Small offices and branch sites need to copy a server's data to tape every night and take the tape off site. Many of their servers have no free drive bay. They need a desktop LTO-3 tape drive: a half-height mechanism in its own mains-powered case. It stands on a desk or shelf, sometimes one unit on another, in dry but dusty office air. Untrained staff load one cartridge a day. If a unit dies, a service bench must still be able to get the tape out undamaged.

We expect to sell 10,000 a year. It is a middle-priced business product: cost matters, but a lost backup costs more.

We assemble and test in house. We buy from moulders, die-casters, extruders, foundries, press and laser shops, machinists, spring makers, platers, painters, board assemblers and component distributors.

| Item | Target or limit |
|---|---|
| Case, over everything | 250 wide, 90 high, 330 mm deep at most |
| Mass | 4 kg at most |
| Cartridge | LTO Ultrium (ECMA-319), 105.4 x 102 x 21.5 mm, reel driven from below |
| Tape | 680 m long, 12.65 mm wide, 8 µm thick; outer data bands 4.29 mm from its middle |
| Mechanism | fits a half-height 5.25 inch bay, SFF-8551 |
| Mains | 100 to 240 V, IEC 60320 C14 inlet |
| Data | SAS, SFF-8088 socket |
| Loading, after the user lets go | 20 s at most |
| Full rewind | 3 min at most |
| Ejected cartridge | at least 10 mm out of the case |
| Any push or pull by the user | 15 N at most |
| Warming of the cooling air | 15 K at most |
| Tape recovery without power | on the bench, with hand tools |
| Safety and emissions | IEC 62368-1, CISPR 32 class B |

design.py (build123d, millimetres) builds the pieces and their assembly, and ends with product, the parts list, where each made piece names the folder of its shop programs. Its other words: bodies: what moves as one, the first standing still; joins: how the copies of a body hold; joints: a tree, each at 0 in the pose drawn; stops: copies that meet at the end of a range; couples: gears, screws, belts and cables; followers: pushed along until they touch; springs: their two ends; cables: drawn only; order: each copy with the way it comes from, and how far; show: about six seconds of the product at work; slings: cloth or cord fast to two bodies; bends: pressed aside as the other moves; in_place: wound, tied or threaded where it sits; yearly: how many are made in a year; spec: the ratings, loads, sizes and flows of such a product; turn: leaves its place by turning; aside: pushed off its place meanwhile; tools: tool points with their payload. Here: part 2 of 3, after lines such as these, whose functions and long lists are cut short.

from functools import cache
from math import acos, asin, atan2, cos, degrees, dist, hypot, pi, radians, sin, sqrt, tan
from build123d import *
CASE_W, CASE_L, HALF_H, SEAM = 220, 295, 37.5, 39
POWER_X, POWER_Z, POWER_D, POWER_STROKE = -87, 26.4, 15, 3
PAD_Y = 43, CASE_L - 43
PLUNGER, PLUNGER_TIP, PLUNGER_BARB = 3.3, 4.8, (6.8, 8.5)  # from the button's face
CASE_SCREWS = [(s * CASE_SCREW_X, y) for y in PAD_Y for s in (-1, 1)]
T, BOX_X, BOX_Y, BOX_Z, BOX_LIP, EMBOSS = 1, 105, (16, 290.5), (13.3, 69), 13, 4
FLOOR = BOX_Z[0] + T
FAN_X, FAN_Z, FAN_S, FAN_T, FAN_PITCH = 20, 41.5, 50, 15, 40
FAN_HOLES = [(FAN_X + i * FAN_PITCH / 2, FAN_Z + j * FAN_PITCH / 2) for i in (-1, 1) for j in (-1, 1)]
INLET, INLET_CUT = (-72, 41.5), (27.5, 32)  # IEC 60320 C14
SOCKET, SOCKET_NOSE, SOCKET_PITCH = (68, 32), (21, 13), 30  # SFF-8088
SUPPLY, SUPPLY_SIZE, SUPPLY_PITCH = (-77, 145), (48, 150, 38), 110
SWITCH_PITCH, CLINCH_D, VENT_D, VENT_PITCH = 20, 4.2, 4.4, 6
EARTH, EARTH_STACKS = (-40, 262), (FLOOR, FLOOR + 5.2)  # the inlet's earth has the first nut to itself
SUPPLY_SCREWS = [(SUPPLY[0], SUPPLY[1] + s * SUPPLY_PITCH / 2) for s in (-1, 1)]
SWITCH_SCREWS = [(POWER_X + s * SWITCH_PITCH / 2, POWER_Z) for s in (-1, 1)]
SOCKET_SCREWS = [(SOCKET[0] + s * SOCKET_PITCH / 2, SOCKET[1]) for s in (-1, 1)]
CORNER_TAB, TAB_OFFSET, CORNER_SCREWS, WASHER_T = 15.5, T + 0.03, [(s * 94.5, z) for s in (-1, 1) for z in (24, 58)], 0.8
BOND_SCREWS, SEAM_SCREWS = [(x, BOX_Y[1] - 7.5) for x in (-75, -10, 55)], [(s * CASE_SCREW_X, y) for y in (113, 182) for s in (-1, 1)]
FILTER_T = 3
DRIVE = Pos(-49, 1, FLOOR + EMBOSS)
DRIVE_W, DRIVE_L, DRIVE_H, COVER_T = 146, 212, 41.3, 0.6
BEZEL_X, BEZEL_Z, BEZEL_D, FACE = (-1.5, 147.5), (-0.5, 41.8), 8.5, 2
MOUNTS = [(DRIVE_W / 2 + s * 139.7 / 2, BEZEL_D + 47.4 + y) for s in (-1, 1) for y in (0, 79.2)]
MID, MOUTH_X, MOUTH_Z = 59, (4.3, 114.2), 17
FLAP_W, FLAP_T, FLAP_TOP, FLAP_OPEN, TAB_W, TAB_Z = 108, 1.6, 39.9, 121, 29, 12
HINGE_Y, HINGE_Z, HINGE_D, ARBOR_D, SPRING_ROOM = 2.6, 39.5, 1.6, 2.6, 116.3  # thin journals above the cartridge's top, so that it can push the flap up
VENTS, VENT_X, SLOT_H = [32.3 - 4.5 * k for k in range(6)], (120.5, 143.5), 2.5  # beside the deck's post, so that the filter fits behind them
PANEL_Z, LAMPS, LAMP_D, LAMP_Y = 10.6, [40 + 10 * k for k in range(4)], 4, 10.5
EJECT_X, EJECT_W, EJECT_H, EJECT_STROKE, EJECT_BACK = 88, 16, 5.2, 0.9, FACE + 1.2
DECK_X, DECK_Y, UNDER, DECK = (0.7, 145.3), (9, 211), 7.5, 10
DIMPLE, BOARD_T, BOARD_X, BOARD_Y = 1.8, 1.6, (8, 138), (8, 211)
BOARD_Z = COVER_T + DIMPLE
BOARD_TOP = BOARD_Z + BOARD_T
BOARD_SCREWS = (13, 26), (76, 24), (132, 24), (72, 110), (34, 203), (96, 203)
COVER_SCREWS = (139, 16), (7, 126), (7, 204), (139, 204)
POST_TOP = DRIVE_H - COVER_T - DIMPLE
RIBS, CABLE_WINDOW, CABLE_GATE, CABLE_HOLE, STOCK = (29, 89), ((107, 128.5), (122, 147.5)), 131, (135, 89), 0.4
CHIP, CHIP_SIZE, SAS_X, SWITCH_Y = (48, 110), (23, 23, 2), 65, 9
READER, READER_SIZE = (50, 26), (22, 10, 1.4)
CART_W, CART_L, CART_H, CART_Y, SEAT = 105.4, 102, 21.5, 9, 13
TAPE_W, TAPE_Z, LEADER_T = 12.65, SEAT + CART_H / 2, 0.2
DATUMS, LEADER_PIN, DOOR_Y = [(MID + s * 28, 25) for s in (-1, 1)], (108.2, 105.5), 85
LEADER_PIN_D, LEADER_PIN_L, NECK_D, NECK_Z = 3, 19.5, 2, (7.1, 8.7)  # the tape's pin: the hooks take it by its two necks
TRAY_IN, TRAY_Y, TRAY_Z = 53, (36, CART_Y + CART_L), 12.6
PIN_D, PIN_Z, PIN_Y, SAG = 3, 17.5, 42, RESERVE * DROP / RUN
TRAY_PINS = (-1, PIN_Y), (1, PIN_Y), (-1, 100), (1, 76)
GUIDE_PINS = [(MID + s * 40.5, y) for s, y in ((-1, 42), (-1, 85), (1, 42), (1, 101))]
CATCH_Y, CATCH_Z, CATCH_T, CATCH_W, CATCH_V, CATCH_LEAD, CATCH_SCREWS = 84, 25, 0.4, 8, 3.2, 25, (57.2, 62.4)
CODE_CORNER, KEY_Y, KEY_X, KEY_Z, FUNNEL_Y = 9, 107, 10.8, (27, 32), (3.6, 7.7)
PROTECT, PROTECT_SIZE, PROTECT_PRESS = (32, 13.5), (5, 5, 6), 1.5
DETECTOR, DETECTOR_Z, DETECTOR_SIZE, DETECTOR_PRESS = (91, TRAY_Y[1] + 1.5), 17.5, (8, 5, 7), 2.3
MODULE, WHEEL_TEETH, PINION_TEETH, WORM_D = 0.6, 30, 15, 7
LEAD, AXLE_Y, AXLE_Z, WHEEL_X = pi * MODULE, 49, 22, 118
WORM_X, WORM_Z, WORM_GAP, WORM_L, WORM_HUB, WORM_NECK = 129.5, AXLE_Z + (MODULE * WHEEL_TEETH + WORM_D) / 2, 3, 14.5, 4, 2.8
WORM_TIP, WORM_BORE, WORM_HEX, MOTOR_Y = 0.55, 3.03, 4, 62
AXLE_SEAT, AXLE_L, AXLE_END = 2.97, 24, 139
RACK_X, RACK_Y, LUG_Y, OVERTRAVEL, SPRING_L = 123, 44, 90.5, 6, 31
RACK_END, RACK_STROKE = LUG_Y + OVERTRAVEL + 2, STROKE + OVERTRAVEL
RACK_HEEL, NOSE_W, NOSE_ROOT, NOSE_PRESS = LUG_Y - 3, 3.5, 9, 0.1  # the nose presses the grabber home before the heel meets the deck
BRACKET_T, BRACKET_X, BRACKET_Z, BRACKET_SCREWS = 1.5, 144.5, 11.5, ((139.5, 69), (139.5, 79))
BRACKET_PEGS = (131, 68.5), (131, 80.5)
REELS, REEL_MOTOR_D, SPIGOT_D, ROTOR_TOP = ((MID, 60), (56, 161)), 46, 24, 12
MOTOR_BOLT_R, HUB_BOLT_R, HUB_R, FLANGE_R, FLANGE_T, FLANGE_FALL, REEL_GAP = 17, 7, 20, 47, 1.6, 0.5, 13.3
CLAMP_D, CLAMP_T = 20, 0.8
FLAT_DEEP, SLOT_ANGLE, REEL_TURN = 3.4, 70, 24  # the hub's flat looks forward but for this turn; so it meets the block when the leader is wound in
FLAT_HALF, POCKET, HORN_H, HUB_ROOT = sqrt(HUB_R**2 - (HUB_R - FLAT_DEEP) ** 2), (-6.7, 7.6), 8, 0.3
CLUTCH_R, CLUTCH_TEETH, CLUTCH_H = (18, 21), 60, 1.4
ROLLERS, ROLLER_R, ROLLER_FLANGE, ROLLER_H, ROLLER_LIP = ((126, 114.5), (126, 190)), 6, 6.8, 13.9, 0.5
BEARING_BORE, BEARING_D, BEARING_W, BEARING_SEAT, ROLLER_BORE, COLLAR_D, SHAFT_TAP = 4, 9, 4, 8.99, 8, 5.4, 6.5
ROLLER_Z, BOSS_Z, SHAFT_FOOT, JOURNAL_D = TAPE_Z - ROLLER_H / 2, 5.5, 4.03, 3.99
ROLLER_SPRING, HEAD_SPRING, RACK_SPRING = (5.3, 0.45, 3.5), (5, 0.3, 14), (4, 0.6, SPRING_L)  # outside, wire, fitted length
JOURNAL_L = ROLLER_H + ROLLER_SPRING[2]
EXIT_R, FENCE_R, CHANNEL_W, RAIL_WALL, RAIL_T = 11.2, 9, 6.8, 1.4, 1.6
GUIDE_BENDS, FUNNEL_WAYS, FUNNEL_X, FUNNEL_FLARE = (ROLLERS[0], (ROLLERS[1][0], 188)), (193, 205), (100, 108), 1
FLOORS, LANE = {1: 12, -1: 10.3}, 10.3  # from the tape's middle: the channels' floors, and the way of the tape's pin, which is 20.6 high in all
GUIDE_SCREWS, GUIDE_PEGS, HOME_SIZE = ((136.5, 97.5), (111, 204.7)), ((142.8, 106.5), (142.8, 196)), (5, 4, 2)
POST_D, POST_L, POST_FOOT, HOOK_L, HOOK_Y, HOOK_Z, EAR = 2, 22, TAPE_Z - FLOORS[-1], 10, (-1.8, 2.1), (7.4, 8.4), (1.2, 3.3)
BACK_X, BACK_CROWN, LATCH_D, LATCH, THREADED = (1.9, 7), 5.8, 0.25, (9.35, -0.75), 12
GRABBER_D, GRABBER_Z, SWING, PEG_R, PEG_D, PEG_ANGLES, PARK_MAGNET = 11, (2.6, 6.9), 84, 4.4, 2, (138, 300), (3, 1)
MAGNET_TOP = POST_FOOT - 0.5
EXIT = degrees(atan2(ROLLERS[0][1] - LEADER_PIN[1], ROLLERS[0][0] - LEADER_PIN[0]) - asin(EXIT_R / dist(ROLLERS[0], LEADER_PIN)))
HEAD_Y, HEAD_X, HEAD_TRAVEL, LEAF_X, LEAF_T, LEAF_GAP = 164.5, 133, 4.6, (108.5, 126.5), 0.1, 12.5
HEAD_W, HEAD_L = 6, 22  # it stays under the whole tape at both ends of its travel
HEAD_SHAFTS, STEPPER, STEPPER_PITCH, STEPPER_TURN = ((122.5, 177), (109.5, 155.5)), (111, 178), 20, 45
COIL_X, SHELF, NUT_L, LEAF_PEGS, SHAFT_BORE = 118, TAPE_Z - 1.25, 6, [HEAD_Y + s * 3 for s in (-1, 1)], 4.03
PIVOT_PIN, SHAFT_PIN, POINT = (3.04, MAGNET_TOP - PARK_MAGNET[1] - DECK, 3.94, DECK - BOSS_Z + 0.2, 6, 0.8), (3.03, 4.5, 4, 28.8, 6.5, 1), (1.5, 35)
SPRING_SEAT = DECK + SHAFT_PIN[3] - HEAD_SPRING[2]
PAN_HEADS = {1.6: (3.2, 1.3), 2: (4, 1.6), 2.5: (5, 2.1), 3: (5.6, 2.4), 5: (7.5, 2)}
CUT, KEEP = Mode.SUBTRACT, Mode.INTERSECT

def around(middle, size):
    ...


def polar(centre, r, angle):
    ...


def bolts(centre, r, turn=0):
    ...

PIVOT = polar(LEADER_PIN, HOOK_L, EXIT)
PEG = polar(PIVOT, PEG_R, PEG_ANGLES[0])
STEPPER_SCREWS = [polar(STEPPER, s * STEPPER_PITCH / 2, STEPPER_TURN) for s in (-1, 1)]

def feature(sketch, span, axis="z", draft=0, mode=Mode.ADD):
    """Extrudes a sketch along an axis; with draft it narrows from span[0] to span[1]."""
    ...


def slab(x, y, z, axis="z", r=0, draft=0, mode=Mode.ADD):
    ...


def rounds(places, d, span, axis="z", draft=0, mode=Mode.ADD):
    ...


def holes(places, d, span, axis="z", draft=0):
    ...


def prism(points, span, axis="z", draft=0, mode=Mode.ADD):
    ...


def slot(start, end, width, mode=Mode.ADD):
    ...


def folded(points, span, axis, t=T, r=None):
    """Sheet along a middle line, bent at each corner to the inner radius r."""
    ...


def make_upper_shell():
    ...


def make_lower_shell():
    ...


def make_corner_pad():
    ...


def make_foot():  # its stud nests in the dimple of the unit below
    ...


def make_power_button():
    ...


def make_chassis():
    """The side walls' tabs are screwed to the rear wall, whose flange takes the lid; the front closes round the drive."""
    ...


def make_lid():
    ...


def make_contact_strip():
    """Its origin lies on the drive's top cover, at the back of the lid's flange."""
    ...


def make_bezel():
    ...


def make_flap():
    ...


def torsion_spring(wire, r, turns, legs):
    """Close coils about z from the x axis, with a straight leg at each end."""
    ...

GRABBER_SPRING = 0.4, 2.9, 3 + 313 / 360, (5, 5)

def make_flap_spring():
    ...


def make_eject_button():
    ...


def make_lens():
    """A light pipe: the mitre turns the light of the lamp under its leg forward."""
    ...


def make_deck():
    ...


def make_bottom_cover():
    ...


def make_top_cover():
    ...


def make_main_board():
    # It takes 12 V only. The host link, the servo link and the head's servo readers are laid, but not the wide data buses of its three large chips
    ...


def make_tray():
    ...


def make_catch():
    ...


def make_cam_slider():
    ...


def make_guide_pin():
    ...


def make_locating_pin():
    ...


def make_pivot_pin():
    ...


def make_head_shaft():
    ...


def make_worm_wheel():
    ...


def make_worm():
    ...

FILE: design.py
def make_rack():
    pitch_line, step = AXLE_Z - MODULE * PINION_TEETH / 2, DECK + T + 0.2
    root, tip, slope = pitch_line - 1.25 * MODULE, pitch_line + 0.85 * MODULE, tan(radians(20))
    seat, flank, face = LUG_Y - T - SPRING_L, PIVOT[0] - 3.2, PEG[1] - PEG_D / 2
    with BuildPart() as rack:
        slab(around(RACK_X, 7), (RACK_Y, RACK_END), (DECK, root), draft=0.5)
        slab((RACK_X, RACK_X + 6.3), (RACK_Y + 1, RACK_HEEL), (DECK, BRACKET_Z - 0.2))
        with BuildSketch() as nose:  # it turns the grabber
            Polygon((RACK_X - 2, RACK_END - NOSE_ROOT), (RACK_X - 2, RACK_END), (flank, RACK_END), (flank, face),
                    (flank - NOSE_W, face), (flank - NOSE_W, RACK_END - 3), align=None)
            fillet(nose.vertices().sort_by_distance((flank, RACK_END))[0], 2)
        feature(nose.sketch, (step, step + 1.2))
        with BuildSketch() as teeth:
            with Locations(*[(AXLE_Y + k * LEAD, (root + tip) / 2) for k in range(-2, 22)]):
                Trapezoid(LEAD / 2 - 0.05 + 2 * (pitch_line - root) * slope, tip - root, 70)
        feature(teeth.sketch, around(RACK_X, 6.8), "x")
        for y in (RACK_Y + 1.5, seat - 1.5), (seat, LUG_Y + OVERTRAVEL):
            slab(around(RACK_X, 4.6), y, (DECK, DECK + 5), draft=0.5, mode=CUT)
        slab((RACK_X - 4, RACK_X + 2.2), (seat, RACK_END + 1), (DECK, step), mode=CUT)  # passes over the slider's tab
        prism([(LUG_Y + OVERTRAVEL - 0.1, step + 1.1), (LUG_Y + OVERTRAVEL - 0.1, step), (LUG_Y + OVERTRAVEL + 1, step)], around(RACK_X, 4.5), "x", mode=CUT)
    return rack.part


def coil_spring(outer, wire, length):
    return ring(outer, outer - 2 * wire, length)


def make_rack_spring():
    return coil_spring(*RACK_SPRING)


def make_motor_bracket():
    y, z = MOTOR_Y - BRACKET_T / 2, BRACKET_Z + BRACKET_T / 2
    upright = around(y, BRACKET_T)
    with BuildPart() as bracket:
        folded([(84, z), (y, z), (y, WORM_Z)], (RACK_X + 4, BRACKET_X), "x", BRACKET_T)
        slab((WORM_X - 7.5, BRACKET_X), upright, (WORM_Z - 9, WORM_Z + 5), "y", r=1.5)
        holes(BRACKET_SCREWS, 2.4, around(z, BRACKET_T))
        holes(BRACKET_PEGS, 2.2, around(z, BRACKET_T))
        holes([(WORM_X, WORM_Z)], 4.2, upright, "y")
        holes([(x, WORM_Z) for x in around(WORM_X, 9)], 1.8, upright, "y")
    return bracket.part


# Tape path


def beside_block(*points):
    """Places in the frame of the leader block as it stands on the tape's pin."""
    return [polar(polar(PIVOT, x, EXIT + 180), y, EXIT - 90) for x, y in points]

def ramp(edge, end):
    """It eases the post's foot over the seam between grabber and guide."""
    with BuildPart() as wedge:
        prism([(edge, 0), (edge, -0.3), (end, 0)], around(0, 3.4), "y")
    return wedge.part


def make_grabber():
    """Its slot turns the leader block about its post, on to the tape's pin, and is open at both ends, so that the pin follows the block through it."""
    low, top = GRABBER_Z
    floor, inner, outer, ear = POST_FOOT - DECK, HOOK_Y[0] - 0.1, HOOK_Y[1] + 0.1, EAR[1] + 0.1
    pegs = [polar((0, 0), PEG_R, a - EXIT - 180) for a in PEG_ANGLES]
    with BuildPart() as grabber:
        rounds([(0, 0)], GRABBER_D, GRABBER_Z, draft=2)
        rounds([(0, 0)], 4.9, (low, 0))
        rounds(pegs[:1], PEG_D, (low, 0.3))  # the rack's nose presses it against its stop, and the spring back
        rounds(pegs[1:], PEG_D, (low, 1.3))  # parks it
        prism([(-6, ear + 1.5), (-6, inner - 1.8), (-1, inner), (6, inner), (6, outer), (EAR[0], outer), (EAR[0], ear), (-1, ear)], (top, floor), draft=0.7, mode=CUT)
        add(Pos(0, 0, floor) * ramp(-GRABBER_D / 2, -3.5), mode=CUT)
        slab((EAR[0], 3.6), (outer, outer + 1.6), (top, TAPE_Z + HOOK_Z[1] - DECK), draft=0.5)  # bears on both hooks
        holes([(0, 0)], PIVOT_PIN[0] - 0.09, (0, MAGNET_TOP - DECK))  # a magnet under the floor holds the post, with the block's ear against the slot's shoulder
    return grabber.part


def make_grabber_spring():
    return torsion_spring(*GRABBER_SPRING)


def make_leader_block():
    """Its hooks slide on the guides' fences, which shut their throats. In the hub's pocket its post, its back and the tape's pin complete the circle."""
    (inner, outer), nose, tip, face = HOOK_Y, -2.1, HOOK_L + 3.2, -LEADER_PIN_D / 2
    with BuildPart() as block:
        with BuildSketch() as hook:
            Polygon((nose, inner), (tip, inner), (tip, 0.2), (tip - 2.4, outer), (EAR[0], outer), EAR, (nose, EAR[1]), align=None)
            fillet(hook.vertices().group_by(Axis.X)[0], 2)
            fillet(hook.vertices().group_by(Axis.X)[-1], 1)
            with Locations((HOOK_L, 0)):  # throat, with room for the latch, and a notch into which the tape's pull draws the pin
                SlotCenterPoint((0.1, 0), (0.2, 0), NECK_D + 0.2, mode=CUT)
                Polygon((-2.5, inner), (1.6, inner), (1.1, -1.2), (1.1, 0), (-2.3, 0), align=None, mode=CUT)
        for side in -1, 1:
            feature(hook.sketch, [side * z for z in HOOK_Z])
        with BuildSketch() as back:
            Polygon((BACK_X[0], face), (BACK_X[1] - 1, face), (BACK_X[1], LATCH[1]), (BACK_X[1], outer), (BACK_X[0], outer), align=None)
            with Locations((BACK_CROWN, face - LEADER_T + FLAT_DEEP - HUB_R)):
                Circle(HUB_R + 2 * LEADER_T, mode=KEEP)
        feature(back.sketch, (-HOOK_Z[0], HOOK_Z[0]))
        holes([(0, 0)], POST_D, around(0, POST_L))
        add(make_latch(), mode=CUT)
    return block.part


def latch_line():
    """A tongue that is moulded into the block, and two legs that snap over the necks of the tape's pin."""
    leg, tip = BACK_X[1] + 0.8, HOOK_Z[1] - 0.2
    half = (LATCH[0], tip), (leg, tip - LATCH[0] + leg), (leg, 1.2), (BACK_X[1] - 2.5, 1.2)
    with BuildLine() as path:
        FilletPolyline(*[(x, LATCH[1], -z) for x, z in half], *[(x, LATCH[1], z) for x, z in half[::-1]], radius=0.9)
    return path.wire()


def make_latch():
    path = latch_line()
    with BuildPart() as latch:
        with BuildSketch(Plane(path @ 0, z_dir=path % 0)):
            Circle(LATCH_D / 2)
        sweep(path=path)
    return latch.part


def wrap(circles, before, after):
    """A line that runs anticlockwise round each circle (centre, radius) in turn."""
    normals = [degrees(atan2(b[1] - a[1], b[0] - a[0]) - acos((r - s) / dist(a, b))) for (a, r), (b, s) in zip(circles, circles[1:])]
    angles = [normals[0] - before, *normals, normals[-1] + after]
    with BuildLine() as line:
        arcs = [CenterArc(c, r, a, (b - a) % 360) for (c, r), a, b in zip(circles, angles, angles[1:])]
        for a, b in zip(arcs, arcs[1:]):
            Line(a @ 1, b @ 0)
    return line.line


def make_leader():
    """It makes two turns on the hub. In the first, its window lets the hub's horns through."""
    # Its loop turns on the block's post; its other end is stuck on the hub while the block lies in the pocket; the seams are not drawn
    path = [(PIVOT, POST_D / 2), (ROLLERS[0], ROLLER_R), ((HEAD_X - 4, HEAD_Y), 4), (ROLLERS[1], ROLLER_R), (REELS[1], HUB_R)]
    meets = degrees(atan2(ROLLERS[1][1] - REELS[1][1], ROLLERS[1][0] - REELS[1][0]) + acos((HUB_R - ROLLER_R) / dist(ROLLERS[1], REELS[1])))
    flat, half = REEL_TURN - 90, degrees(asin(FLAT_HALF / HUB_R))
    window = (HUB_R + LEADER_T / 2) * radians(meets - flat - half) + FLAT_HALF
    with BuildPart() as leader:
        with BuildSketch() as section:
            trace(wrap([(c, r + LEADER_T / 2 + 0.02) for c, r in path], 280, 360 + flat - half - meets), LEADER_T)
        feature(section.sketch, around(TAPE_Z, TAPE_W))
        with BuildSketch(Plane((*polar(REELS[1], HUB_R, meets), TAPE_Z), polar((0, 0), 1, meets - 90), polar((0, 0), 1, meets))), Locations((window, 0)):
            RectangleRounded(2 * FLAT_HALF + 2, HORN_H + 1.2, 1)
        extrude(amount=1, both=True, mode=CUT)
    return leader.part


def channel(wall=0):
    """It runs round both rollers and past the head, and opens as a funnel on either side of the leader's line to the take-up reel."""
    start, ends = EXIT - 110 - 6 * wall, []
    with BuildSketch() as plan:
        with BuildLine():
            for r, way in zip((FENCE_R + CHANNEL_W + wall, FENCE_R - wall), FUNNEL_WAYS):
                add(wrap([(c, r) for c in GUIDE_BENDS], -start, way - 90))
                ends.append((polar(GUIDE_BENDS[0], r, start), PolarLine(polar(GUIDE_BENDS[1], r, way - 90), 30 + wall, way) @ 1))
            for outer, inner in zip(*ends):
                Line(outer, inner)
        make_face()
    return plan.sketch


def make_guide(up):
    """A channel for the leader block's hook and the head of the tape's pin. Its inner wall, the fence, keeps both off the rollers and the head."""
    rim, floor, back, foot = HOOK_Z[0], FLOORS[up], FLOORS[up] + RAIL_T, TAPE_Z - DECK
    start, cut, seat = -GRABBER_D / 2 - 0.3, RACK_X + 4.5, POST_D / 2 + 0.15
    with BuildPart() as guide:
        feature(channel(RAIL_WALL), (floor, back))
        feature(channel(RAIL_WALL), (floor, rim), draft=0.7)
        for end in (0, foot) if up < 0 else (0,):
            rounds(GUIDE_SCREWS, 7, (floor, end), draft=0.7)
            rounds(GUIDE_PEGS, 4.4, (floor, end), draft=0.7)
        feature(channel(), (rim, floor), draft=0.7, mode=CUT)
        fillet(guide.faces().filter_by(Plane.XY).sort_by(SortBy.AREA)[-2].edges(), RAIL_WALL / 2)  # round the floor
        with BuildPart(mode=CUT):  # the floor leads in too
            prism([(FUNNEL_X[0], floor + FUNNEL_FLARE), (FUNNEL_X[1], floor), (FUNNEL_X[0], floor)], DECK_Y, "y")
            feature(channel(-0.9), (rim, back), mode=KEEP)
        slab((0, FUNNEL_X[0]), DECK_Y, (0, back), mode=CUT)
        slab((0, cut), (0, RACK_END + 0.7), (0, back), mode=CUT)
        prism(beside_block((start, -9), (9, -9), (9, 9), (start, 9)), (0, back), mode=CUT)
        prism(beside_block((start, -2.9), (start, -2), (start - 2.5, -2)), (floor, rim), mode=CUT)  # both walls lead in
        prism([(cut, RACK_END - 0.6), (cut + 4, RACK_END + 1.4), (cut, RACK_END + 1.4)], (floor, rim), mode=CUT)
        if up > 0:  # the seat of the post's top lies above the pin's way, and is open to the home sensor
            prism(beside_block((start, -3.4), (2.6, -2.6), (2.6, 2.6), (start, 4)), (LANE, back))
            prism(beside_block((start, -2.6), (-1.5, -seat), (0, -seat), (0, seat), (-1.5, seat), (start, 3.2)), (LANE, floor), mode=CUT)
            holes([PIVOT], 2 * seat, (LANE, back))
            rounds(GUIDE_PEGS, 2, (0, -2))
            holes(GUIDE_SCREWS, 6.2, (floor, back))
        else:
            add(Pos(*PIVOT, floor) * Rot(0, 0, EXIT + 180) * Rot(180, 0, 0) * ramp(start, start - 2), mode=CUT)
            with BuildSketch() as seats:  # the peg beside the grabber locates; the other stands in a slot
                with Locations(GUIDE_PEGS[0]):
                    Circle(1.075)
                with Locations(GUIDE_PEGS[1]):
                    SlotCenterToCenter(0.7, 2.15, rotation=90)
            for z in (0, 3), (foot, foot - 2.6):
                feature(seats.sketch, z, mode=CUT)
        for end in foot, -foot:
            holes(GUIDE_SCREWS, 3.6, (floor, end), draft=-0.7)
    return guide.part if up > 0 else guide.part.mirror(Plane.XY)


def make_upper_guide():
    return make_guide(1)


def make_lower_guide():
    return make_guide(-1)


def make_coupling():
    half = CLUTCH_R[0] * sin(pi / CLUTCH_TEETH) - 0.06
    with BuildPart() as tooth:
        prism([(-half, 0), (half, 0), (0.2, CLUTCH_H), (-0.2, CLUTCH_H)], (CLUTCH_R[0], CLUTCH_R[1] - 0.2), "x")
    with BuildPart() as coupling:
        rounds([(0, 0)], 2 * CLUTCH_R[1], (0, 1.5))
        with Locations((0, 0, 1.5)), PolarLocations(0, CLUTCH_TEETH):
            add(tooth.part)
        rounds([(0, 0)], 6.4, (1.5, 4.4), draft=5)  # lifts the cartridge's reel lock
        holes([(0, 0)], 3.1, (0, 2.8))
        holes(bolts((0, 0), HUB_BOLT_R), 2.3, (0, 1.5))
    return coupling.part


def drum(inset, flat=FLAT_DEEP):
    with BuildSketch() as outline:
        Circle(HUB_R - inset)
        with Locations((0, inset - HUB_R)):
            Rectangle(2 * HUB_R, 2 * flat, mode=CUT)
    return outline.sketch


def reel_flange():
    """One involute slot lets the leader block, which is taller than the tape, in to the hub; the other balances it."""
    with BuildSketch() as way:
        with BuildLine():
            sides = [Spline(*[polar(polar((0, 0), HUB_R, a + t), HUB_R * radians(t), a + t - 90) for t in range(0, 141, 20)]) for a in around(-90, SLOT_ANGLE)]
            RadiusArc(sides[0] @ 1, sides[1] @ 1, -(sides[0] @ 1).length)
            Polyline(sides[0] @ 0, (0, 0), sides[1] @ 0)
        make_face()
    with BuildSketch() as flange:
        Circle(FLANGE_R)
        with PolarLocations(0, 2):
            add(way.sketch, mode=CUT)
        add(drum(0, FLAT_DEEP + 0.8))
        fillet(flange.vertices().filter_by(lambda v: hypot(v.X, v.Y) > FLANGE_R - 0.1), 1.5)
    return flange.sketch


def flange_cone(z, root=0):
    """A flange falls away from the tape toward its rim. root: the radius at the drum, which stays under the tape's edge."""
    with BuildPart() as cone:
        with BuildSketch(Plane.XZ):
            Polygon((0, z), (0, z - FLANGE_T), (FLANGE_R + 1, z - FLANGE_T), (FLANGE_R + 1, z - FLANGE_FALL), (HUB_R + 0.5, z), align=None)
            if root:
                Polygon((HUB_R - 0.5, z), (HUB_R + root, z), (HUB_R + root, z + root), (HUB_R - 0.5, z + root), align=None)
                with Locations((HUB_R + root, z + root)):
                    Circle(root, mode=CUT)
        revolve(axis=Axis.Z)
    return cone.part


def make_take_up_hub():
    """The leader's first turn lies on the flat. Two horns fill the flat's ends, level with the leader's turns, and leave a pocket for the block."""
    flange, top = around(TAPE_Z - ROTOR_TOP, REEL_GAP)
    with BuildPart() as hub:
        feature(reel_flange(), (flange - FLANGE_T, flange + HUB_ROOT))
        add(flange_cone(flange, HUB_ROOT), mode=KEEP)
        feature(drum(0), (flange, top))
        feature(drum(1.5), (top, flange), draft=0.7, mode=CUT)
        floor = hub.faces().filter_by(Plane.XY).filter_by_position(Axis.Z, flange - 0.01, flange + 0.01).sort_by(SortBy.AREA)[-1]
        fillet(floor.edges(), 0.75)
        for x, side, turns in zip(POCKET, (-1, 1), (2, 1)):
            with BuildSketch() as horn:
                Polygon((x, FLAT_DEEP - HUB_R), (x + side * 0.5, -HUB_R), (side * (FLAT_HALF - 0.1), -HUB_R), (side * (FLAT_HALF - 0.1), FLAT_DEEP - HUB_R), align=None)
                Circle(HUB_R + turns * LEADER_T, mode=KEEP)
            feature(horn.sketch, around(TAPE_Z - ROTOR_TOP, HORN_H))
        rounds([(0, 0)], 25, (flange - FLANGE_T, 0), draft=5)
        holes([(0, 0)], 22, (flange, 1.5), draft=5)
        holes([(0, 0)], 3.1, (0, 1.5))
        holes(bolts((0, 0), HUB_BOLT_R, -REEL_TURN), 2.3, (0, 1.5))
    return hub.part


def make_take_up_flange():
    with BuildPart() as flange:
        feature(reel_flange(), (0, FLANGE_T))
        add(flange_cone(0).mirror(Plane.XY), mode=KEEP)
        feature(drum(1.6), (0, -1.2))
        feature(drum(2.8), (0, -1.2), mode=CUT)
        holes([(0, 0)], 25, (-1.2, FLANGE_T))
    return flange.part


def make_hub_clamp():
    """It spreads the screws' load over the hub's floor."""
    with BuildPart() as clamp:
        rounds([(0, 0)], CLAMP_D, (0, CLAMP_T))
        holes([(0, 0)], 4, (0, CLAMP_T))
        holes(bolts((0, 0), HUB_BOLT_R), 2.3, (0, CLAMP_T))
    return clamp.part


def make_roller():
    with BuildPart() as roller:
        rounds([(0, 0)], 2 * ROLLER_R, (0, ROLLER_H))
        for z in (0, ROLLER_LIP), (ROLLER_H - ROLLER_LIP, ROLLER_H):
            rounds([(0, 0)], 2 * ROLLER_FLANGE, z)
        holes([(0, 0)], ROLLER_BORE, (0, ROLLER_H))
        for z in (0, BEARING_W), (ROLLER_H - BEARING_W, ROLLER_H):
            holes([(0, 0)], BEARING_SEAT, z)
    return roller.part


def make_roller_shaft():
    """The bearings slide on its journal; a spring on the upper inner ring preloads both against the collar."""
    collar = ROLLER_Z - DECK
    with BuildPart() as shaft:
        rounds([(0, 0)], SHAFT_FOOT, (BOSS_Z - DECK, 0))
        rounds([(0, 0)], COLLAR_D, (0, collar))
        rounds([(0, 0)], JOURNAL_D, (collar, collar + JOURNAL_L))
        chamfer(shaft.edges().group_by(Axis.Z)[0], 0.3)
        chamfer(shaft.edges().group_by(Axis.Z)[-1], 0.2)
        holes([(0, 0)], 2.5, (collar + JOURNAL_L, collar + JOURNAL_L - SHAFT_TAP))
    return shaft.part


def make_roller_spring():
    return coil_spring(*ROLLER_SPRING)


# Head actuator
# It has no cleaning brush


def leaf_seat(x):
    for z in around(TAPE_Z, LEAF_GAP):
        slab(around(x, 4), around(HEAD_Y, 11), (SHELF, z), draft=0.5)
        rounds([(x, y) for y in LEAF_PEGS], 1.5, (z, z + (1 if z > TAPE_Z else -1)))


def make_carriage(bore=SHAFT_BORE, thread=3):
    """A long bush beside the nut guides it. A slot on the second shaft keeps it from turning, and a spring there takes up the play of bush and nut."""
    main, second = HEAD_SHAFTS
    with BuildPart() as carriage:
        leaf_seat(LEAF_X[0])
        for z in DECK + HEAD_TRAVEL + 0.2, DECK + SHAFT_PIN[3] - HEAD_TRAVEL:
            rounds([main], 7.4, (SHELF, z), draft=0.7)
        rounds([STEPPER], 7, (SHELF, SHELF + NUT_L), draft=0.5)
        slab((STEPPER[0], main[0]), around(main[1], 3), (SHELF, SHELF + NUT_L - 0.5), draft=0.5)
        slab(around(LEAF_X[0] + 0.5, 3), (HEAD_Y, STEPPER[1]), (SHELF, SHELF + 4.6), draft=0.5)
        rounds([second], 9, (SHELF, SPRING_SEAT))
        slab((LEAF_X[0], COIL_X + 3.5), around(HEAD_Y, 7), (SHELF, SHELF - 1.6), r=1)
        with BuildSketch() as fork:
            toward = (Vector(main) - Vector(second)).normalized() * 0.2
            slot(Vector(second) - toward, Vector(second) + toward, SHAFT_PIN[2] + 0.12)
        feature(fork.sketch, (SHELF, SPRING_SEAT), mode=CUT)
        holes([main], bore, (DECK, DRIVE_H))
        holes([STEPPER], thread, (DECK, DRIVE_H))
    return carriage.part


def make_head_spring():
    return coil_spring(*HEAD_SPRING)


def make_head_holder():
    with BuildPart() as holder:
        leaf_seat(LEAF_X[1])
        for y in around(HEAD_Y, HEAD_W + 1.6):  # the head lies between two cheeks; a jig sets its azimuth and zenith while the glue cures
            for z in around(TAPE_Z, LEAF_GAP - 1):
                slab((LEAF_X[1], LEAF_X[1] + 3.6), around(y, 1.4), (SHELF, z), draft=0.5)
        slab((COIL_X - 4.8, LEAF_X[1]), around(HEAD_Y, 9.6), (SHELF + 5, SHELF + 6.4), r=1)
        holes([(COIL_X, HEAD_Y)], 6.6, (SHELF, DRIVE_H))
    return holder.part


def make_leaf():
    with BuildPart() as leaf:
        slab((LEAF_X[0] - 2, LEAF_X[1] + 1.8), around(HEAD_Y, 11), (0, LEAF_T), r=0.5)
        slab((LEAF_X[0] + 3, LEAF_X[1] - 3), around(HEAD_Y, 7), (0, LEAF_T), r=1, mode=CUT)
        holes([(x, y) for x in LEAF_X for y in LEAF_PEGS], 1.6, (0, LEAF_T))
    return leaf.part


# Bought parts


def ring(outer, bore, length):
    with BuildPart() as part:
        rounds([(0, 0)], outer, (0, length))
        if bore:
            holes([(0, 0)], bore, (0, length))
    return part.part


def brick(w, l, h):
    with BuildPart() as part:
        slab(around(0, w), around(0, l), (0, h))
    return part.part


@cache
def screw(d, length):
    head, height = PAN_HEADS[d]
    with BuildPart() as part:
        rounds([(0, 0)], head, (0, height))
        fillet(part.edges().group_by(Axis.Z)[-1], height / 2)
        rounds([(0, 0)], d, (0, -length))
        for a, b in (head / 2, d / 5), (d / 5, head / 2):
            slab(around(0, a), around(0, b), (height / 2, height), mode=CUT)
    return part.part


def make_set_screw():
    with BuildPart() as part:
        rounds([(0, 0)], 2, (0, -3))
        holes([(0, 0)], 1, (0, -1.2))
    return part.part


def make_nut():
    with BuildPart() as nut:
        with BuildSketch():
            RegularPolygon(3.5, 6, major_radius=False)
            Circle(2, mode=CUT)
        extrude(amount=3.2)
    return nut.part


def make_clinch_nut():
    with BuildPart() as nut:
        rounds([(0, 0)], 6.3, (0, 1.5))
        rounds([(0, 0)], CLINCH_D, (0, -0.9))
        holes([(0, 0)], 3, (-0.9, 1.5))
    return nut.part


def make_earth_tag():
    with BuildPart() as tag:
        rounds([(0, 0)], 8, (0, 0.8))
        slab((0, 8), around(0, 2.8), (0, 0.8))
        rounds([(0, 1.65)], 3.3, (7, 12), "x")
        holes([(0, 0)], 4.3, (0, 0.8))
    return tag.part


def make_grommet():
    with BuildPart() as grommet:
        rounds([(0, 0)], 6, (UNDER, DECK))
        for z in (UNDER - 0.8, UNDER), (DECK, DECK + 0.8):
            rounds([(0, 0)], 7.6, z)
        holes([(0, 0)], 3, (0, DRIVE_H))
    return grommet.part


def make_case_filter():
    """Foam over the vents in the chassis's front."""
    with BuildPart() as foam:
        slab((-99, -54), (BOX_Y[0] - FILTER_T, BOX_Y[0]), (16.8, 67.2))
        slab((-100, -72), (0, BOX_Y[0] + 1), (16, 32.2), mode=CUT)  # room for the mains switch's screws and plunger
    return foam.part


def make_drive_filter():
    """Foam behind the bezel's vents."""
    with BuildPart() as foam:
        slab((VENT_X[0] - 0.8, VENT_X[1] + 1.2), (FACE, FACE + FILTER_T), (VENTS[-1] - SLOT_H / 2 - 1.2, VENTS[0] + SLOT_H / 2 + 1.2))
    return foam.part


def make_fan_frame():
    with BuildPart() as frame:
        slab(around(0, FAN_S), around(0, FAN_S), (0, FAN_T), r=4)
        holes([(0, 0)], 47.2, (0, FAN_T))
        rounds([(0, 0)], 25, (0, 2.2))
        with PolarLocations(18, 3, -90):
            Box(12.5, 3.8, 2.2, align=(Align.CENTER, Align.CENTER, Align.MIN))
        holes([(x - FAN_X, z - FAN_Z) for x, z in FAN_HOLES], 4.3, (0, FAN_T))
    return frame.part


def make_fan_rotor():
    with BuildPart() as rotor:
        rounds([(0, 0)], 25, (2.6, FAN_T - 0.5))
        for k in range(7):
            with Locations(Rot(0, 0, 360 * k / 7) * Pos(16.5, 0, 8.5) * Rot(45, 0, 0)):
                Box(11.5, 13, 0.9)
    return rotor.part

def make_inlet():
    pins = (-7, 3), (7, 3), (0, 7)
    with BuildPart() as inlet:
        slab(around(0, 31), around(0, 36), (0, 3), r=2)
        slab(around(0, INLET_CUT[0] - 0.4), around(0, INLET_CUT[1] - 0.4), (0, -24), r=2.3)
        prism([(-12.2, -3.2), (12.2, -3.2), (12.2, 8.2), (7.2, 13.2), (-7.2, 13.2), (-12.2, 8.2)], (3, -15.5), mode=CUT)
        for x, y in pins:
            slab(around(x, 2), around(y, 4), (-15.5, -1 if x else 2))
            slab(around(x, 0.8), around(y, 6.3), (-24, -32))
        for s in -1, 1:
            prism([(s * 13.2, -T - 0.1), (s * 14.3, -T - 0.1), (s * 13.2, -8)], (-4, 4), "y")
        slab(around(0, 24), around(-10.2, 8), (3, 2.5), mode=CUT)  # fuse drawer
    return inlet.part


def make_sas_socket():
    with BuildPart() as socket:
        slab(around(0, SOCKET_NOSE[0]), around(0, SOCKET_NOSE[1]), (-36, 3))
        slab(around(0, SOCKET_PITCH + 8), around(0, 17), (-T - 5, -T), r=2)
        slab(around(0, 17.4), around(0, 9.6), (3, -22), mode=CUT)
        slab(around(0, 14), around(-1, 4.5), (-22, -15))
        holes([(x, 0) for x in around(0, SOCKET_PITCH)], 3, (-9, 0))
    return socket.part


def make_sas_connector():  # SFF-8482
    with BuildPart() as connector:
        slab(around(0, 44), (-10, -4.5), (0, 6))
        slab(around(0, 37), (-4.5, 0), around(3, 1.25))
    return connector.part

def make_drive_plug():
    with BuildPart() as plug:
        slab(around(0, 43), (-4.5, 14), (0.4, 6))
        slab(around(0, 37), (-4.5, 0.5), around(3, 1.2), mode=CUT)
    return plug.part


def make_supply():
    w, l, h = SUPPLY_SIZE
    with BuildPart() as supply:
        slab(around(0, w), around(0, l), (0, h))
        slab(around(0, w - 4), (l / 2, l / 2 + 8), (6, 18))  # terminals
        for k in range(-3, 4):
            slab(around(6 * k, 3), around(0, l - 30), (h - 1, h), mode=CUT)
        holes([(0, y) for y in around(0, SUPPLY_PITCH)], 3, (0, 6.5))
    return supply.part


def make_mains_switch():
    with BuildPart() as switch:
        slab(around(0, SWITCH_PITCH + 7), around(0, 10), (0, 3), r=1)  # steel frame
        slab(around(0, 13), around(0, 15), (0, 24))
        for x in -4, 4:
            slab(around(x, 0.6), around(0, 3), (24, 29))
        holes([(x, 0) for x in around(0, SWITCH_PITCH)], 3, (0, 3))
        slab(around(0, 3.5), around(0, 3.5), (0, 4 + POWER_STROKE), mode=CUT)
    return switch.part


def make_switch_plunger():
    """Its origin lies in the button's face."""
    with BuildPart() as plunger:
        slab(around(0, PLUNGER), around(0, PLUNGER), (PLUNGER_TIP, PLUNGER_TIP + 16.5))
        prism([(s * (PLUNGER / 2 + h), z) for s, h, z in zip((-1, 1, 1, -1), (0, 0, 0.4, 0.4), sorted(2 * PLUNGER_BARB))], (-1, 1), "y")
    return plunger.part


def make_tact_switch():
    """Its plunger is fitted 0.4 in, and so holds the button out. The button meets its stops before the switch bottoms."""
    with BuildPart() as switch:
        slab(around(0, 7), (0, 4.5), (0, 8.3))
        holes([(0, PANEL_Z - BOARD_TOP)], 3.2, (0, 1.2 + EJECT_STROKE), "y")
    return switch.part


def make_detector():
    """It closes after 1 mm of its 3 mm of travel."""
    w, h, l = DETECTOR_SIZE
    with BuildPart() as switch:
        slab(around(0, w), around(0, h), (0, l))
        slab(around(0, w + 2), around(0, h + 1.5), (0, -0.8))
        for s in -1, 1:
            prism([(s * (w / 2 - 0.2), T + 0.1), (s * (w / 2 + 0.6), T + 0.1), (s * (w / 2 - 0.2), 5)], (-1.5, 1.5), "y")
        holes([(0, 0)], 2.7, (-0.8, 5))
    return switch.part


def make_protect_switch():
    """The cartridge presses it as it lands, unless its write-protect slider has opened the hole there."""
    w, l, h = PROTECT_SIZE
    with BuildPart() as switch:
        slab(around(0, w), around(0, l), (0, h))
        holes([(0, 0)], 2.2, (1.5, h))
    return switch.part


def make_reel_stator():
    with BuildPart() as stator:
        rounds([(0, 0)], REEL_MOTOR_D, (1, UNDER))
        rounds([(0, 0)], SPIGOT_D - 0.04, (UNDER, DECK - 0.5))
        holes([(0, 0)], 20.2, (5, DECK))
        holes([(0, 0)], 5, (1, 5))
        holes(bolts((0, 0), MOTOR_BOLT_R), 2, (UNDER, 2.5))
    return stator.part


def make_reel_rotor():
    with BuildPart() as rotor:
        rounds([(0, 0)], 20, (5.05, ROTOR_TOP))
        rounds([(0, 0)], 3, (ROTOR_TOP, ROTOR_TOP + 2))
        holes([(0, 0)], 2.4, (5, 7.5))  # T8 socket
        holes(bolts((0, 0), HUB_BOLT_R), 2, (ROTOR_TOP, ROTOR_TOP - 5))
    return rotor.part


def make_load_motor():
    with BuildPart() as motor:
        rounds([(0, 0)], 12, (-9, -24))
        slab(around(0, 12), around(0, 10), (0, -24), mode=KEEP)
        slab(around(0, 12), around(0, 10), (0, -9))
        rounds([(0, 0)], 4, (0, 0.8))
        rounds([(0, 0)], 5, (-24, -25))
        for x in -4, 4:
            slab(around(x, 0.4), around(0, 1.8), (-24, -27))
        holes([(0, 0)], 3.06, (1, -4))
        holes([(x, 0) for x in around(0, 9)], 1.6, (0, -4))
    return motor.part


def make_load_shaft():
    with BuildPart() as shaft:
        rounds([(0, 0)], 3, (-4, 10))
        slab((-2, 2), (1, 2), (1, 10), mode=CUT)
    return shaft.part


def make_stepper():
    with BuildPart() as stepper:
        rounds([(0, 0)], 15, (0, 7))
        rounds([(0, 0)], 6, (7, SHELF - HEAD_TRAVEL - DECK))
        slab(around(0, STEPPER_PITCH + 5), around(0, 5), (0, 1), r=2)
        holes([(x, 0) for x in around(0, STEPPER_PITCH)], 2.2, (0, 1))
        holes([(0, 0)], 3.06, (2, 9))
    return stepper.part


def make_head():
    with BuildPart() as head:
        rounds([(HEAD_X - 4, HEAD_Y)], 8, around(TAPE_Z, HEAD_L))
        slab((LEAF_X[1] + 2, HEAD_X), around(HEAD_Y, HEAD_W), around(TAPE_Z, HEAD_L), mode=KEEP)
    return head.part


def make_cartridge():
    left, right = around(MID, CART_W)
    door = around(TAPE_Z, 2 * NECK_Z[1] + 0.2)
    with BuildPart() as shell:
        slab((left, right), (CART_Y, CART_Y + CART_L), (SEAT, SEAT + CART_H))
        chamfer(shell.edges(), 1)
        holes(REELS[:1], 2 * CLUTCH_R[1] + 2, (SEAT, SEAT + 4))
        holes(DATUMS, 3.2, (SEAT, SEAT + 4))
        slab((right - 9, right), (DOOR_Y, CART_Y + CART_L - 2), door, mode=CUT)
        slab((right - 2.2, right), (DOOR_Y, DRIVE_L), around(TAPE_Z, 9), mode=CUT)  # lets the door finger in
        with BuildSketch() as seat:
            slot(LEADER_PIN, PIVOT, LEADER_PIN_D + 0.1)
            Polygon(*beside_block((HOOK_L - 1, -1.5), (HOOK_L - 1, 1.5), (5, 3.5), (5, -3)), align=None)
        feature(seat.sketch, around(TAPE_Z, LEADER_PIN_L + 0.1), mode=CUT)
        slab((left, left + 2.2), (CATCH_Y - 4, CATCH_Y + 1.6), around(CATCH_Z, CATCH_W + 1.5), mode=CUT)
        prism([(left, TRAY_Y[1] - CODE_CORNER), (left + CODE_CORNER, TRAY_Y[1]), (left, TRAY_Y[1])], (KEY_Z[0] - 0.5, SEAT + CART_H), mode=CUT)
    return shell.part


def make_leader_pin():
    with BuildPart() as pin:
        rounds([(0, 0)], LEADER_PIN_D, around(0, LEADER_PIN_L))
        for side in -1, 1:
            holes([(0, 0)], LEADER_PIN_D, [side * z for z in NECK_Z])
            rounds([(0, 0)], NECK_D, [side * z for z in NECK_Z])
    return pin.part


def at(point, z=0):
    return DRIVE * Pos(*point, z)


def spot(x, y, z):
    return list((DRIVE * Pos(x, y, z)).position)


DOWN, BACK, FORWARD = Rot(180, 0, 0), Rot(-90, 0, 0), Rot(90, 0, 0)
ACROSS, REAR = Plane.YZ.location, Plane(x_dir=(-1, 0, 0), z_dir=(0, 1, 0), origin=(0, BOX_Y[1], 0)).location
LOAD_MOTOR = DRIVE * Pos(WORM_X, MOTOR_Y, WORM_Z) * FORWARD
FAN = Pos(FAN_X, BOX_Y[1] - T, FAN_Z) * FORWARD
SWITCH = Pos(POWER_X, BOX_Y[0] + T, POWER_Z) * BACK
POWER = Pos(POWER_X, -0.3, POWER_Z) * BACK
FLAP_COIL = DRIVE * Pos(MID + FLAP_W / 2 + 0.55, HINGE_Y, HINGE_Z) * ACROSS * Rot(0, 0, -39)
GRABBER_COIL = at(PIVOT, DECK + 0.25) * Rot(0, 0, 117.6)
BLOCK, HOME_Z = at(PIVOT, TAPE_Z) * Rot(0, 0, EXIT + 180), TAPE_Z + FLOORS[1] + RAIL_T

if __name__ == "__main__":
    pad, foot, lens, roller, shaft, leaf = make_corner_pad(), make_foot(), make_lens(), make_roller(), make_roller_shaft(), make_leaf()
    guide_pin, locating_pin, stator, rotor = make_guide_pin(), make_locating_pin(), make_reel_stator(), make_reel_rotor()
    tray_pin, inner, outer = ring(PIN_D, 0, 4.6) + ring(PIN_D + 0.08, 0, T), ring(5.7, BEARING_BORE, BEARING_W), ring(BEARING_D, 5.8, BEARING_W)
    nut, head_shaft, roller_spring = make_clinch_nut(), make_head_shaft(), make_roller_spring()
    catch_seats = [at((MID - TRAY_IN - T - CATCH_T, y), CATCH_Z) * Rot(0, -90, 0) for y in CATCH_SCREWS]
    bearings = [at(p, z) for p in ROLLERS for z in (ROLLER_Z, ROLLER_Z + ROLLER_H - BEARING_W)]
    assembly = Compound(children=[
        Pos(0, 0, SEAM) * make_upper_shell(),  # Upper shell-1
        Pos(0, 0, SEAM) * make_lower_shell(),  # Lower shell-1
        *[Pos(0, y, SEAM) * Rot(0, 0, a) * pad for y in PAD_Y for a in (180, 0)],  # Corner pad
        *[Pos(0, y, SEAM) * Rot(0, 0, a) * DOWN * foot for y in PAD_Y for a in (180, 0)],  # Foot
        *[Pos(*p, BOX_Z[1] + T + 2.3) * screw(3, 6) for p in CASE_SCREWS],  # Upper screw
        *[Pos(*p, BOX_Z[0] - 2.3) * DOWN * screw(3, 6) for p in CASE_SCREWS],  # Lower screw
        POWER * make_power_button(),  # Power button-1
        Pos() * make_chassis(),  # Chassis-1
        *[Pos(*p, z) * way * nut for p in CASE_SCREWS for z, way in ((FLOOR, Rot()), (BOX_Z[1] - T, DOWN))],  # Clinch nut
        *[Pos(*p, BOX_Z[1] - T) * DOWN * nut for p in BOND_SCREWS + SEAM_SCREWS],  # Clinch nut
        *[Pos(x, BOX_Y[1] - T, z) * FORWARD * nut for x, z in CORNER_SCREWS],  # Clinch nut
        *[Pos(x, TAB_OFFSET, z) * REAR * screw(3, 5) for x, z in CORNER_SCREWS],  # Corner screw
        Pos() * make_lid(),  # Lid-1
        *[Pos(*p, BOX_Z[1] + T) * ring(6, 3.2, WASHER_T) for p in BOND_SCREWS],  # Bond washer
        *[Pos(*p, BOX_Z[1] + T + WASHER_T * (p in BOND_SCREWS)) * screw(3, 5) for p in BOND_SCREWS + SEAM_SCREWS],  # Lid screw
        DRIVE * Pos(8, BOX_Y[0] + T - DRIVE.position.Y, DRIVE_H) * make_contact_strip(),  # Contact strip-1
        SWITCH * make_mains_switch(),  # Mains switch-1
        POWER * make_switch_plunger(),  # Switch plunger-1
        *[Pos(x, BOX_Y[0], z) * FORWARD * screw(3, 4) for x, z in SWITCH_SCREWS],  # Switch screw
        Pos(*SUPPLY, FLOOR) * make_supply(),  # Power supply-1
        *[Pos(*p, BOX_Z[0]) * DOWN * screw(3, 6) for p in SUPPLY_SCREWS],  # Supply screw
        FAN * make_fan_frame(),  # Fan frame-1
        FAN * make_fan_rotor(),  # Fan rotor-1
        Pos() * make_case_filter(),  # Case filter-1
        *[Pos(x, 0, z) * REAR * screw(5, 10) for x, z in FAN_HOLES],  # Fan screw
        Pos(INLET[0], 0, INLET[1]) * REAR * make_inlet(),  # Mains inlet-1
        Pos(SOCKET[0], 0, SOCKET[1]) * REAR * make_sas_socket(),  # SAS socket-1
        *[Pos(x, 0, z) * REAR * screw(3, 6) for x, z in SOCKET_SCREWS],  # Socket screw
        Pos(*EARTH, BOX_Z[0]) * ring(4, 0, 12),  # Earth stud-1
        *[Pos(*EARTH, z) * ring(8, 4.3, 1.2) for z in EARTH_STACKS],  # Toothed washer
        *[Pos(*EARTH, z + 1.2) * Rot(0, 0, -135) * make_earth_tag() for z in EARTH_STACKS],  # Earth tag
        *[Pos(*EARTH, z + 2) * make_nut() for z in EARTH_STACKS],  # Earth nut
        *[at(p, -T) * DOWN * screw(3, 6) for p in MOUNTS],  # Drive screw
        at((SAS_X, DRIVE_L), BOARD_TOP) * make_drive_plug(),  # Drive plug-1
        DRIVE * make_bezel(),  # Bezel-1
        DRIVE * make_flap(),  # Flap-1
        FLAP_COIL * make_flap_spring(),  # Flap spring-1
        DRIVE * make_drive_filter(),  # Drive filter-1
        at((EJECT_X, 0), PANEL_Z) * make_eject_button(),  # Eject button-1
        *[at((x, 0), PANEL_Z) * lens for x in LAMPS],  # Lens
        DRIVE * make_deck(),  # Deck-1
        at(CABLE_HOLE) * make_grommet(),  # Grommet-1
        DRIVE * make_top_cover(),  # Top cover-1
        DRIVE * make_bottom_cover(),  # Bottom cover-1
        *[at(p, POST_TOP + COVER_T) * screw(2, 4) for p in COVER_SCREWS],  # Cover screw
        *[at(p, DIMPLE) * DOWN * screw(2, 6) for p in BOARD_SCREWS],  # Board screw
        at((0, 0), BOARD_Z) * make_main_board(),  # Main board-1
        at(CHIP, BOARD_TOP) * brick(*CHIP_SIZE),  # Controller chip-1
        at(CHIP, BOARD_TOP + CHIP_SIZE[2]) * brick(20, 20, UNDER - BOARD_TOP - CHIP_SIZE[2]),  # Thermal pad-1
        at((SAS_X, DRIVE_L), BOARD_TOP) * make_sas_connector(),  # SAS connector-1
        at((EJECT_X, SWITCH_Y), BOARD_TOP) * make_tact_switch(),  # Eject switch-1
        at((EJECT_X, SWITCH_Y - 3), PANEL_Z) * BACK * ring(3, 0, 4),  # Eject plunger-1
        at(PROTECT, BOARD_TOP) * make_protect_switch(),  # Protect switch-1
        at(PROTECT, SEAT) * DOWN * ring(2, 0, 7),  # Protect plunger-1
        at(READER, DECK) * brick(*READER_SIZE),  # Memory reader-1
        *[at(p, DECK) * locating_pin for p in DATUMS],  # Locating pin
        DRIVE * make_cam_slider(),  # Cam slider-1
        *[at(p, DECK) * guide_pin for p in GUIDE_PINS],  # Guide pin
        DRIVE * make_tray(),  # Tray-1
        *[at((MID + s * TRAY_IN, y), PIN_Z) * Rot(0, 90 * s, 0) * tray_pin for s, y in TRAY_PINS],  # Tray pin
        DRIVE * make_catch(),  # Catch-1
        *[seat * ring(4.4, 2.1, 0.5) for seat in catch_seats],  # Catch washer
        *[seat * Pos(0, 0, 0.5) * screw(2, 2) for seat in catch_seats],  # Catch screw
        at(DETECTOR, DETECTOR_Z) * BACK * make_detector(),  # Detector-1
        at((DETECTOR[0], TRAY_Y[1]), DETECTOR_Z) * BACK * ring(2.5, 0, 5),  # Detector plunger-1
        DRIVE * make_rack(),  # Rack-1
        at((RACK_X, LUG_Y - T), DECK + 2.6) * FORWARD * make_rack_spring(),  # Rack spring-1
        at((WHEEL_X, AXLE_Y), AXLE_Z) * ACROSS * make_worm_wheel(),  # Worm wheel-1
        at((AXLE_END - AXLE_L, AXLE_Y), AXLE_Z) * ACROSS * ring(3, 0, AXLE_L),  # Wheel axle-1
        DRIVE * make_motor_bracket(),  # Motor bracket-1
        *[at(p, BRACKET_Z + BRACKET_T) * screw(2, 5) for p in BRACKET_SCREWS],  # Bracket screw
        LOAD_MOTOR * make_load_motor(),  # Load motor-1
        LOAD_MOTOR * make_load_shaft(),  # Load shaft-1
        *[LOAD_MOTOR * Pos(x, 0, BRACKET_T) * screw(1.6, 3) for x in around(0, 9)],  # Load screw
        LOAD_MOTOR * Pos(0, 0, WORM_GAP) * make_worm(),  # Worm-1

        LOAD_MOTOR * Pos(0, 4, WORM_GAP + WORM_HUB / 2) * BACK * make_set_screw(),  # Set screw-1
        at(PIVOT, DECK) * Rot(0, 0, EXIT + 180) * make_grabber(),  # Grabber-1
        GRABBER_COIL * make_grabber_spring(),  # Grabber spring-1
        at(PIVOT, DECK) * DOWN * make_pivot_pin(),  # Pivot pin-1
        at(PIVOT, MAGNET_TOP) * DOWN * ring(PARK_MAGNET[0], 0, PARK_MAGNET[1]),  # Park magnet-1
        BLOCK * make_leader_block(),  # Leader block-1
        BLOCK * make_latch(),  # Latch-1
        at(PIVOT, POST_FOOT) * ring(POST_D, 0, POST_L),  # Block post-1
        DRIVE * make_leader(),  # Leader-1

        at((0, 0), TAPE_Z) * make_lower_guide(),  # Lower guide-1
        at((0, 0), TAPE_Z) * make_upper_guide(),  # Upper guide-1
        *[at(p, TAPE_Z + FLOORS[1]) * screw(3, 30) for p in GUIDE_SCREWS],  # Guide screw
        at(PIVOT, HOME_Z) * brick(*HOME_SIZE),  # Home sensor-1
        *[at(p) * stator for p in REELS],  # Reel motor
        *[at(p) * rotor for p in REELS],  # Reel rotor
        *[at(p, DECK) * screw(2, 6) for c in REELS for p in bolts(c, MOTOR_BOLT_R)],  # Motor screw
        *[at(p, ROTOR_TOP + 1.5 + z) * screw(2, 5) for c, z in zip(REELS, (0, CLAMP_T)) for p in bolts(c, HUB_BOLT_R)],  # Hub screw
        at(REELS[0], ROTOR_TOP) * make_coupling(),  # Coupling-1
        at(REELS[0], ROTOR_TOP + 1.5) * ring(34, 22, 1.5),  # Clutch magnet-1
        at(REELS[1], ROTOR_TOP) * Rot(0, 0, REEL_TURN) * make_take_up_hub(),  # Take-up hub-1
        at(REELS[1], ROTOR_TOP + 1.5) * make_hub_clamp(),  # Hub clamp-1
        at(REELS[1], TAPE_Z + REEL_GAP / 2) * Rot(0, 0, REEL_TURN) * make_take_up_flange(),  # Take-up flange-1
        *[at(p, DECK) * shaft for p in ROLLERS],  # Roller shaft
        *[at(p, ROLLER_Z) * roller for p in ROLLERS],  # Roller
        *[place * inner for place in bearings],  # Inner ring
        *[place * outer for place in bearings],  # Outer ring
        *[at(p, ROLLER_Z + ROLLER_H) * roller_spring for p in ROLLERS],  # Roller spring
        *[at(p, ROLLER_Z + JOURNAL_L) * ring(6, 2.7, 0.5) for p in ROLLERS],  # Roller washer
        *[at(p, ROLLER_Z + JOURNAL_L + 0.5) * screw(2.5, 4) for p in ROLLERS],  # Roller screw
        at(STEPPER, DECK) * Rot(0, 0, STEPPER_TURN) * make_stepper(),  # Stepper-1
        at(STEPPER, DECK + 2) * ring(3, 0, 22),  # Lead screw-1
        *[at(p, DECK + 1) * screw(2, 4) for p in STEPPER_SCREWS],  # Stepper screw
        *[at(p, DECK) * head_shaft for p in HEAD_SHAFTS],  # Head shaft
        at(HEAD_SHAFTS[1], SPRING_SEAT) * make_head_spring(),  # Head spring-1
        DRIVE * make_carriage(),  # Carriage-1
        *[at((0, 0), z) * leaf for z in (TAPE_Z - LEAF_GAP / 2 - LEAF_T, TAPE_Z + LEAF_GAP / 2)],  # Leaf spring
        DRIVE * make_head_holder(),  # Head holder-1
        at((COIL_X, HEAD_Y), SHELF) * ring(6, 0, 3),  # Coil magnet-1
        at((COIL_X, HEAD_Y), SHELF + 1.5) * ring(8.8, 6.8, 3.5),  # Voice coil-1
        DRIVE * make_head(),  # Head-1
        DRIVE * make_cartridge(),  # Cartridge-1
        at(LEADER_PIN, TAPE_Z) * make_leader_pin(),  # Leader pin-1
    ])

X, Y, Z, LEFT, FRONT, BELOW = [1, 0, 0], [0, 1, 0], [0, 0, 1], [-1, 0, 0], [0, -1, 0], [0, 0, -1]
CHARCOAL, GRAPHITE, STEEL, GALVANISED = "#55575a plastic", "#4a4b4c plastic", "zinc steel", "galvanised steel DX51D"
WHEEL_MM = pi * MODULE * PINION_TEETH / 360
EJECTED = RACK_STROKE / WHEEL_MM * WHEEL_TEETH
SEEK = HEAD_TRAVEL / 0.5 * 360


def copies(name, count, first=1):
    return [f"{name}-{k}" for k in range(first, first + count)]


def made(material, finish, *names, **more):
    return {n: {"folder": n.lower().replace(" ", "_").replace("-", "_"), "material": material, "finish": finish, **more} for n in names}


def standard(size, *names):
    return {n: {"bought": size} for n in names}


def unit(name, material, finish, grams, **more):
    return {"bought": name, "material": material, "finish": finish, "grams": grams, **more}


def tapped(d, pitch, places, z, male=False):
    return [{"male": male, "d": d, "pitch": pitch, "from": [*p, z[0]], "to": [*p, z[1]]} for p in places]


def put(names, way=Z, travel=45):
    return {"put": names if isinstance(names, list) else [names], "from": way, "travel": travel}


def hinge(name, point, axis, **more):
    return {"name": name, "type": "hinge", "on": "frame", "moves": name, "at": point, "axis": axis, **more}
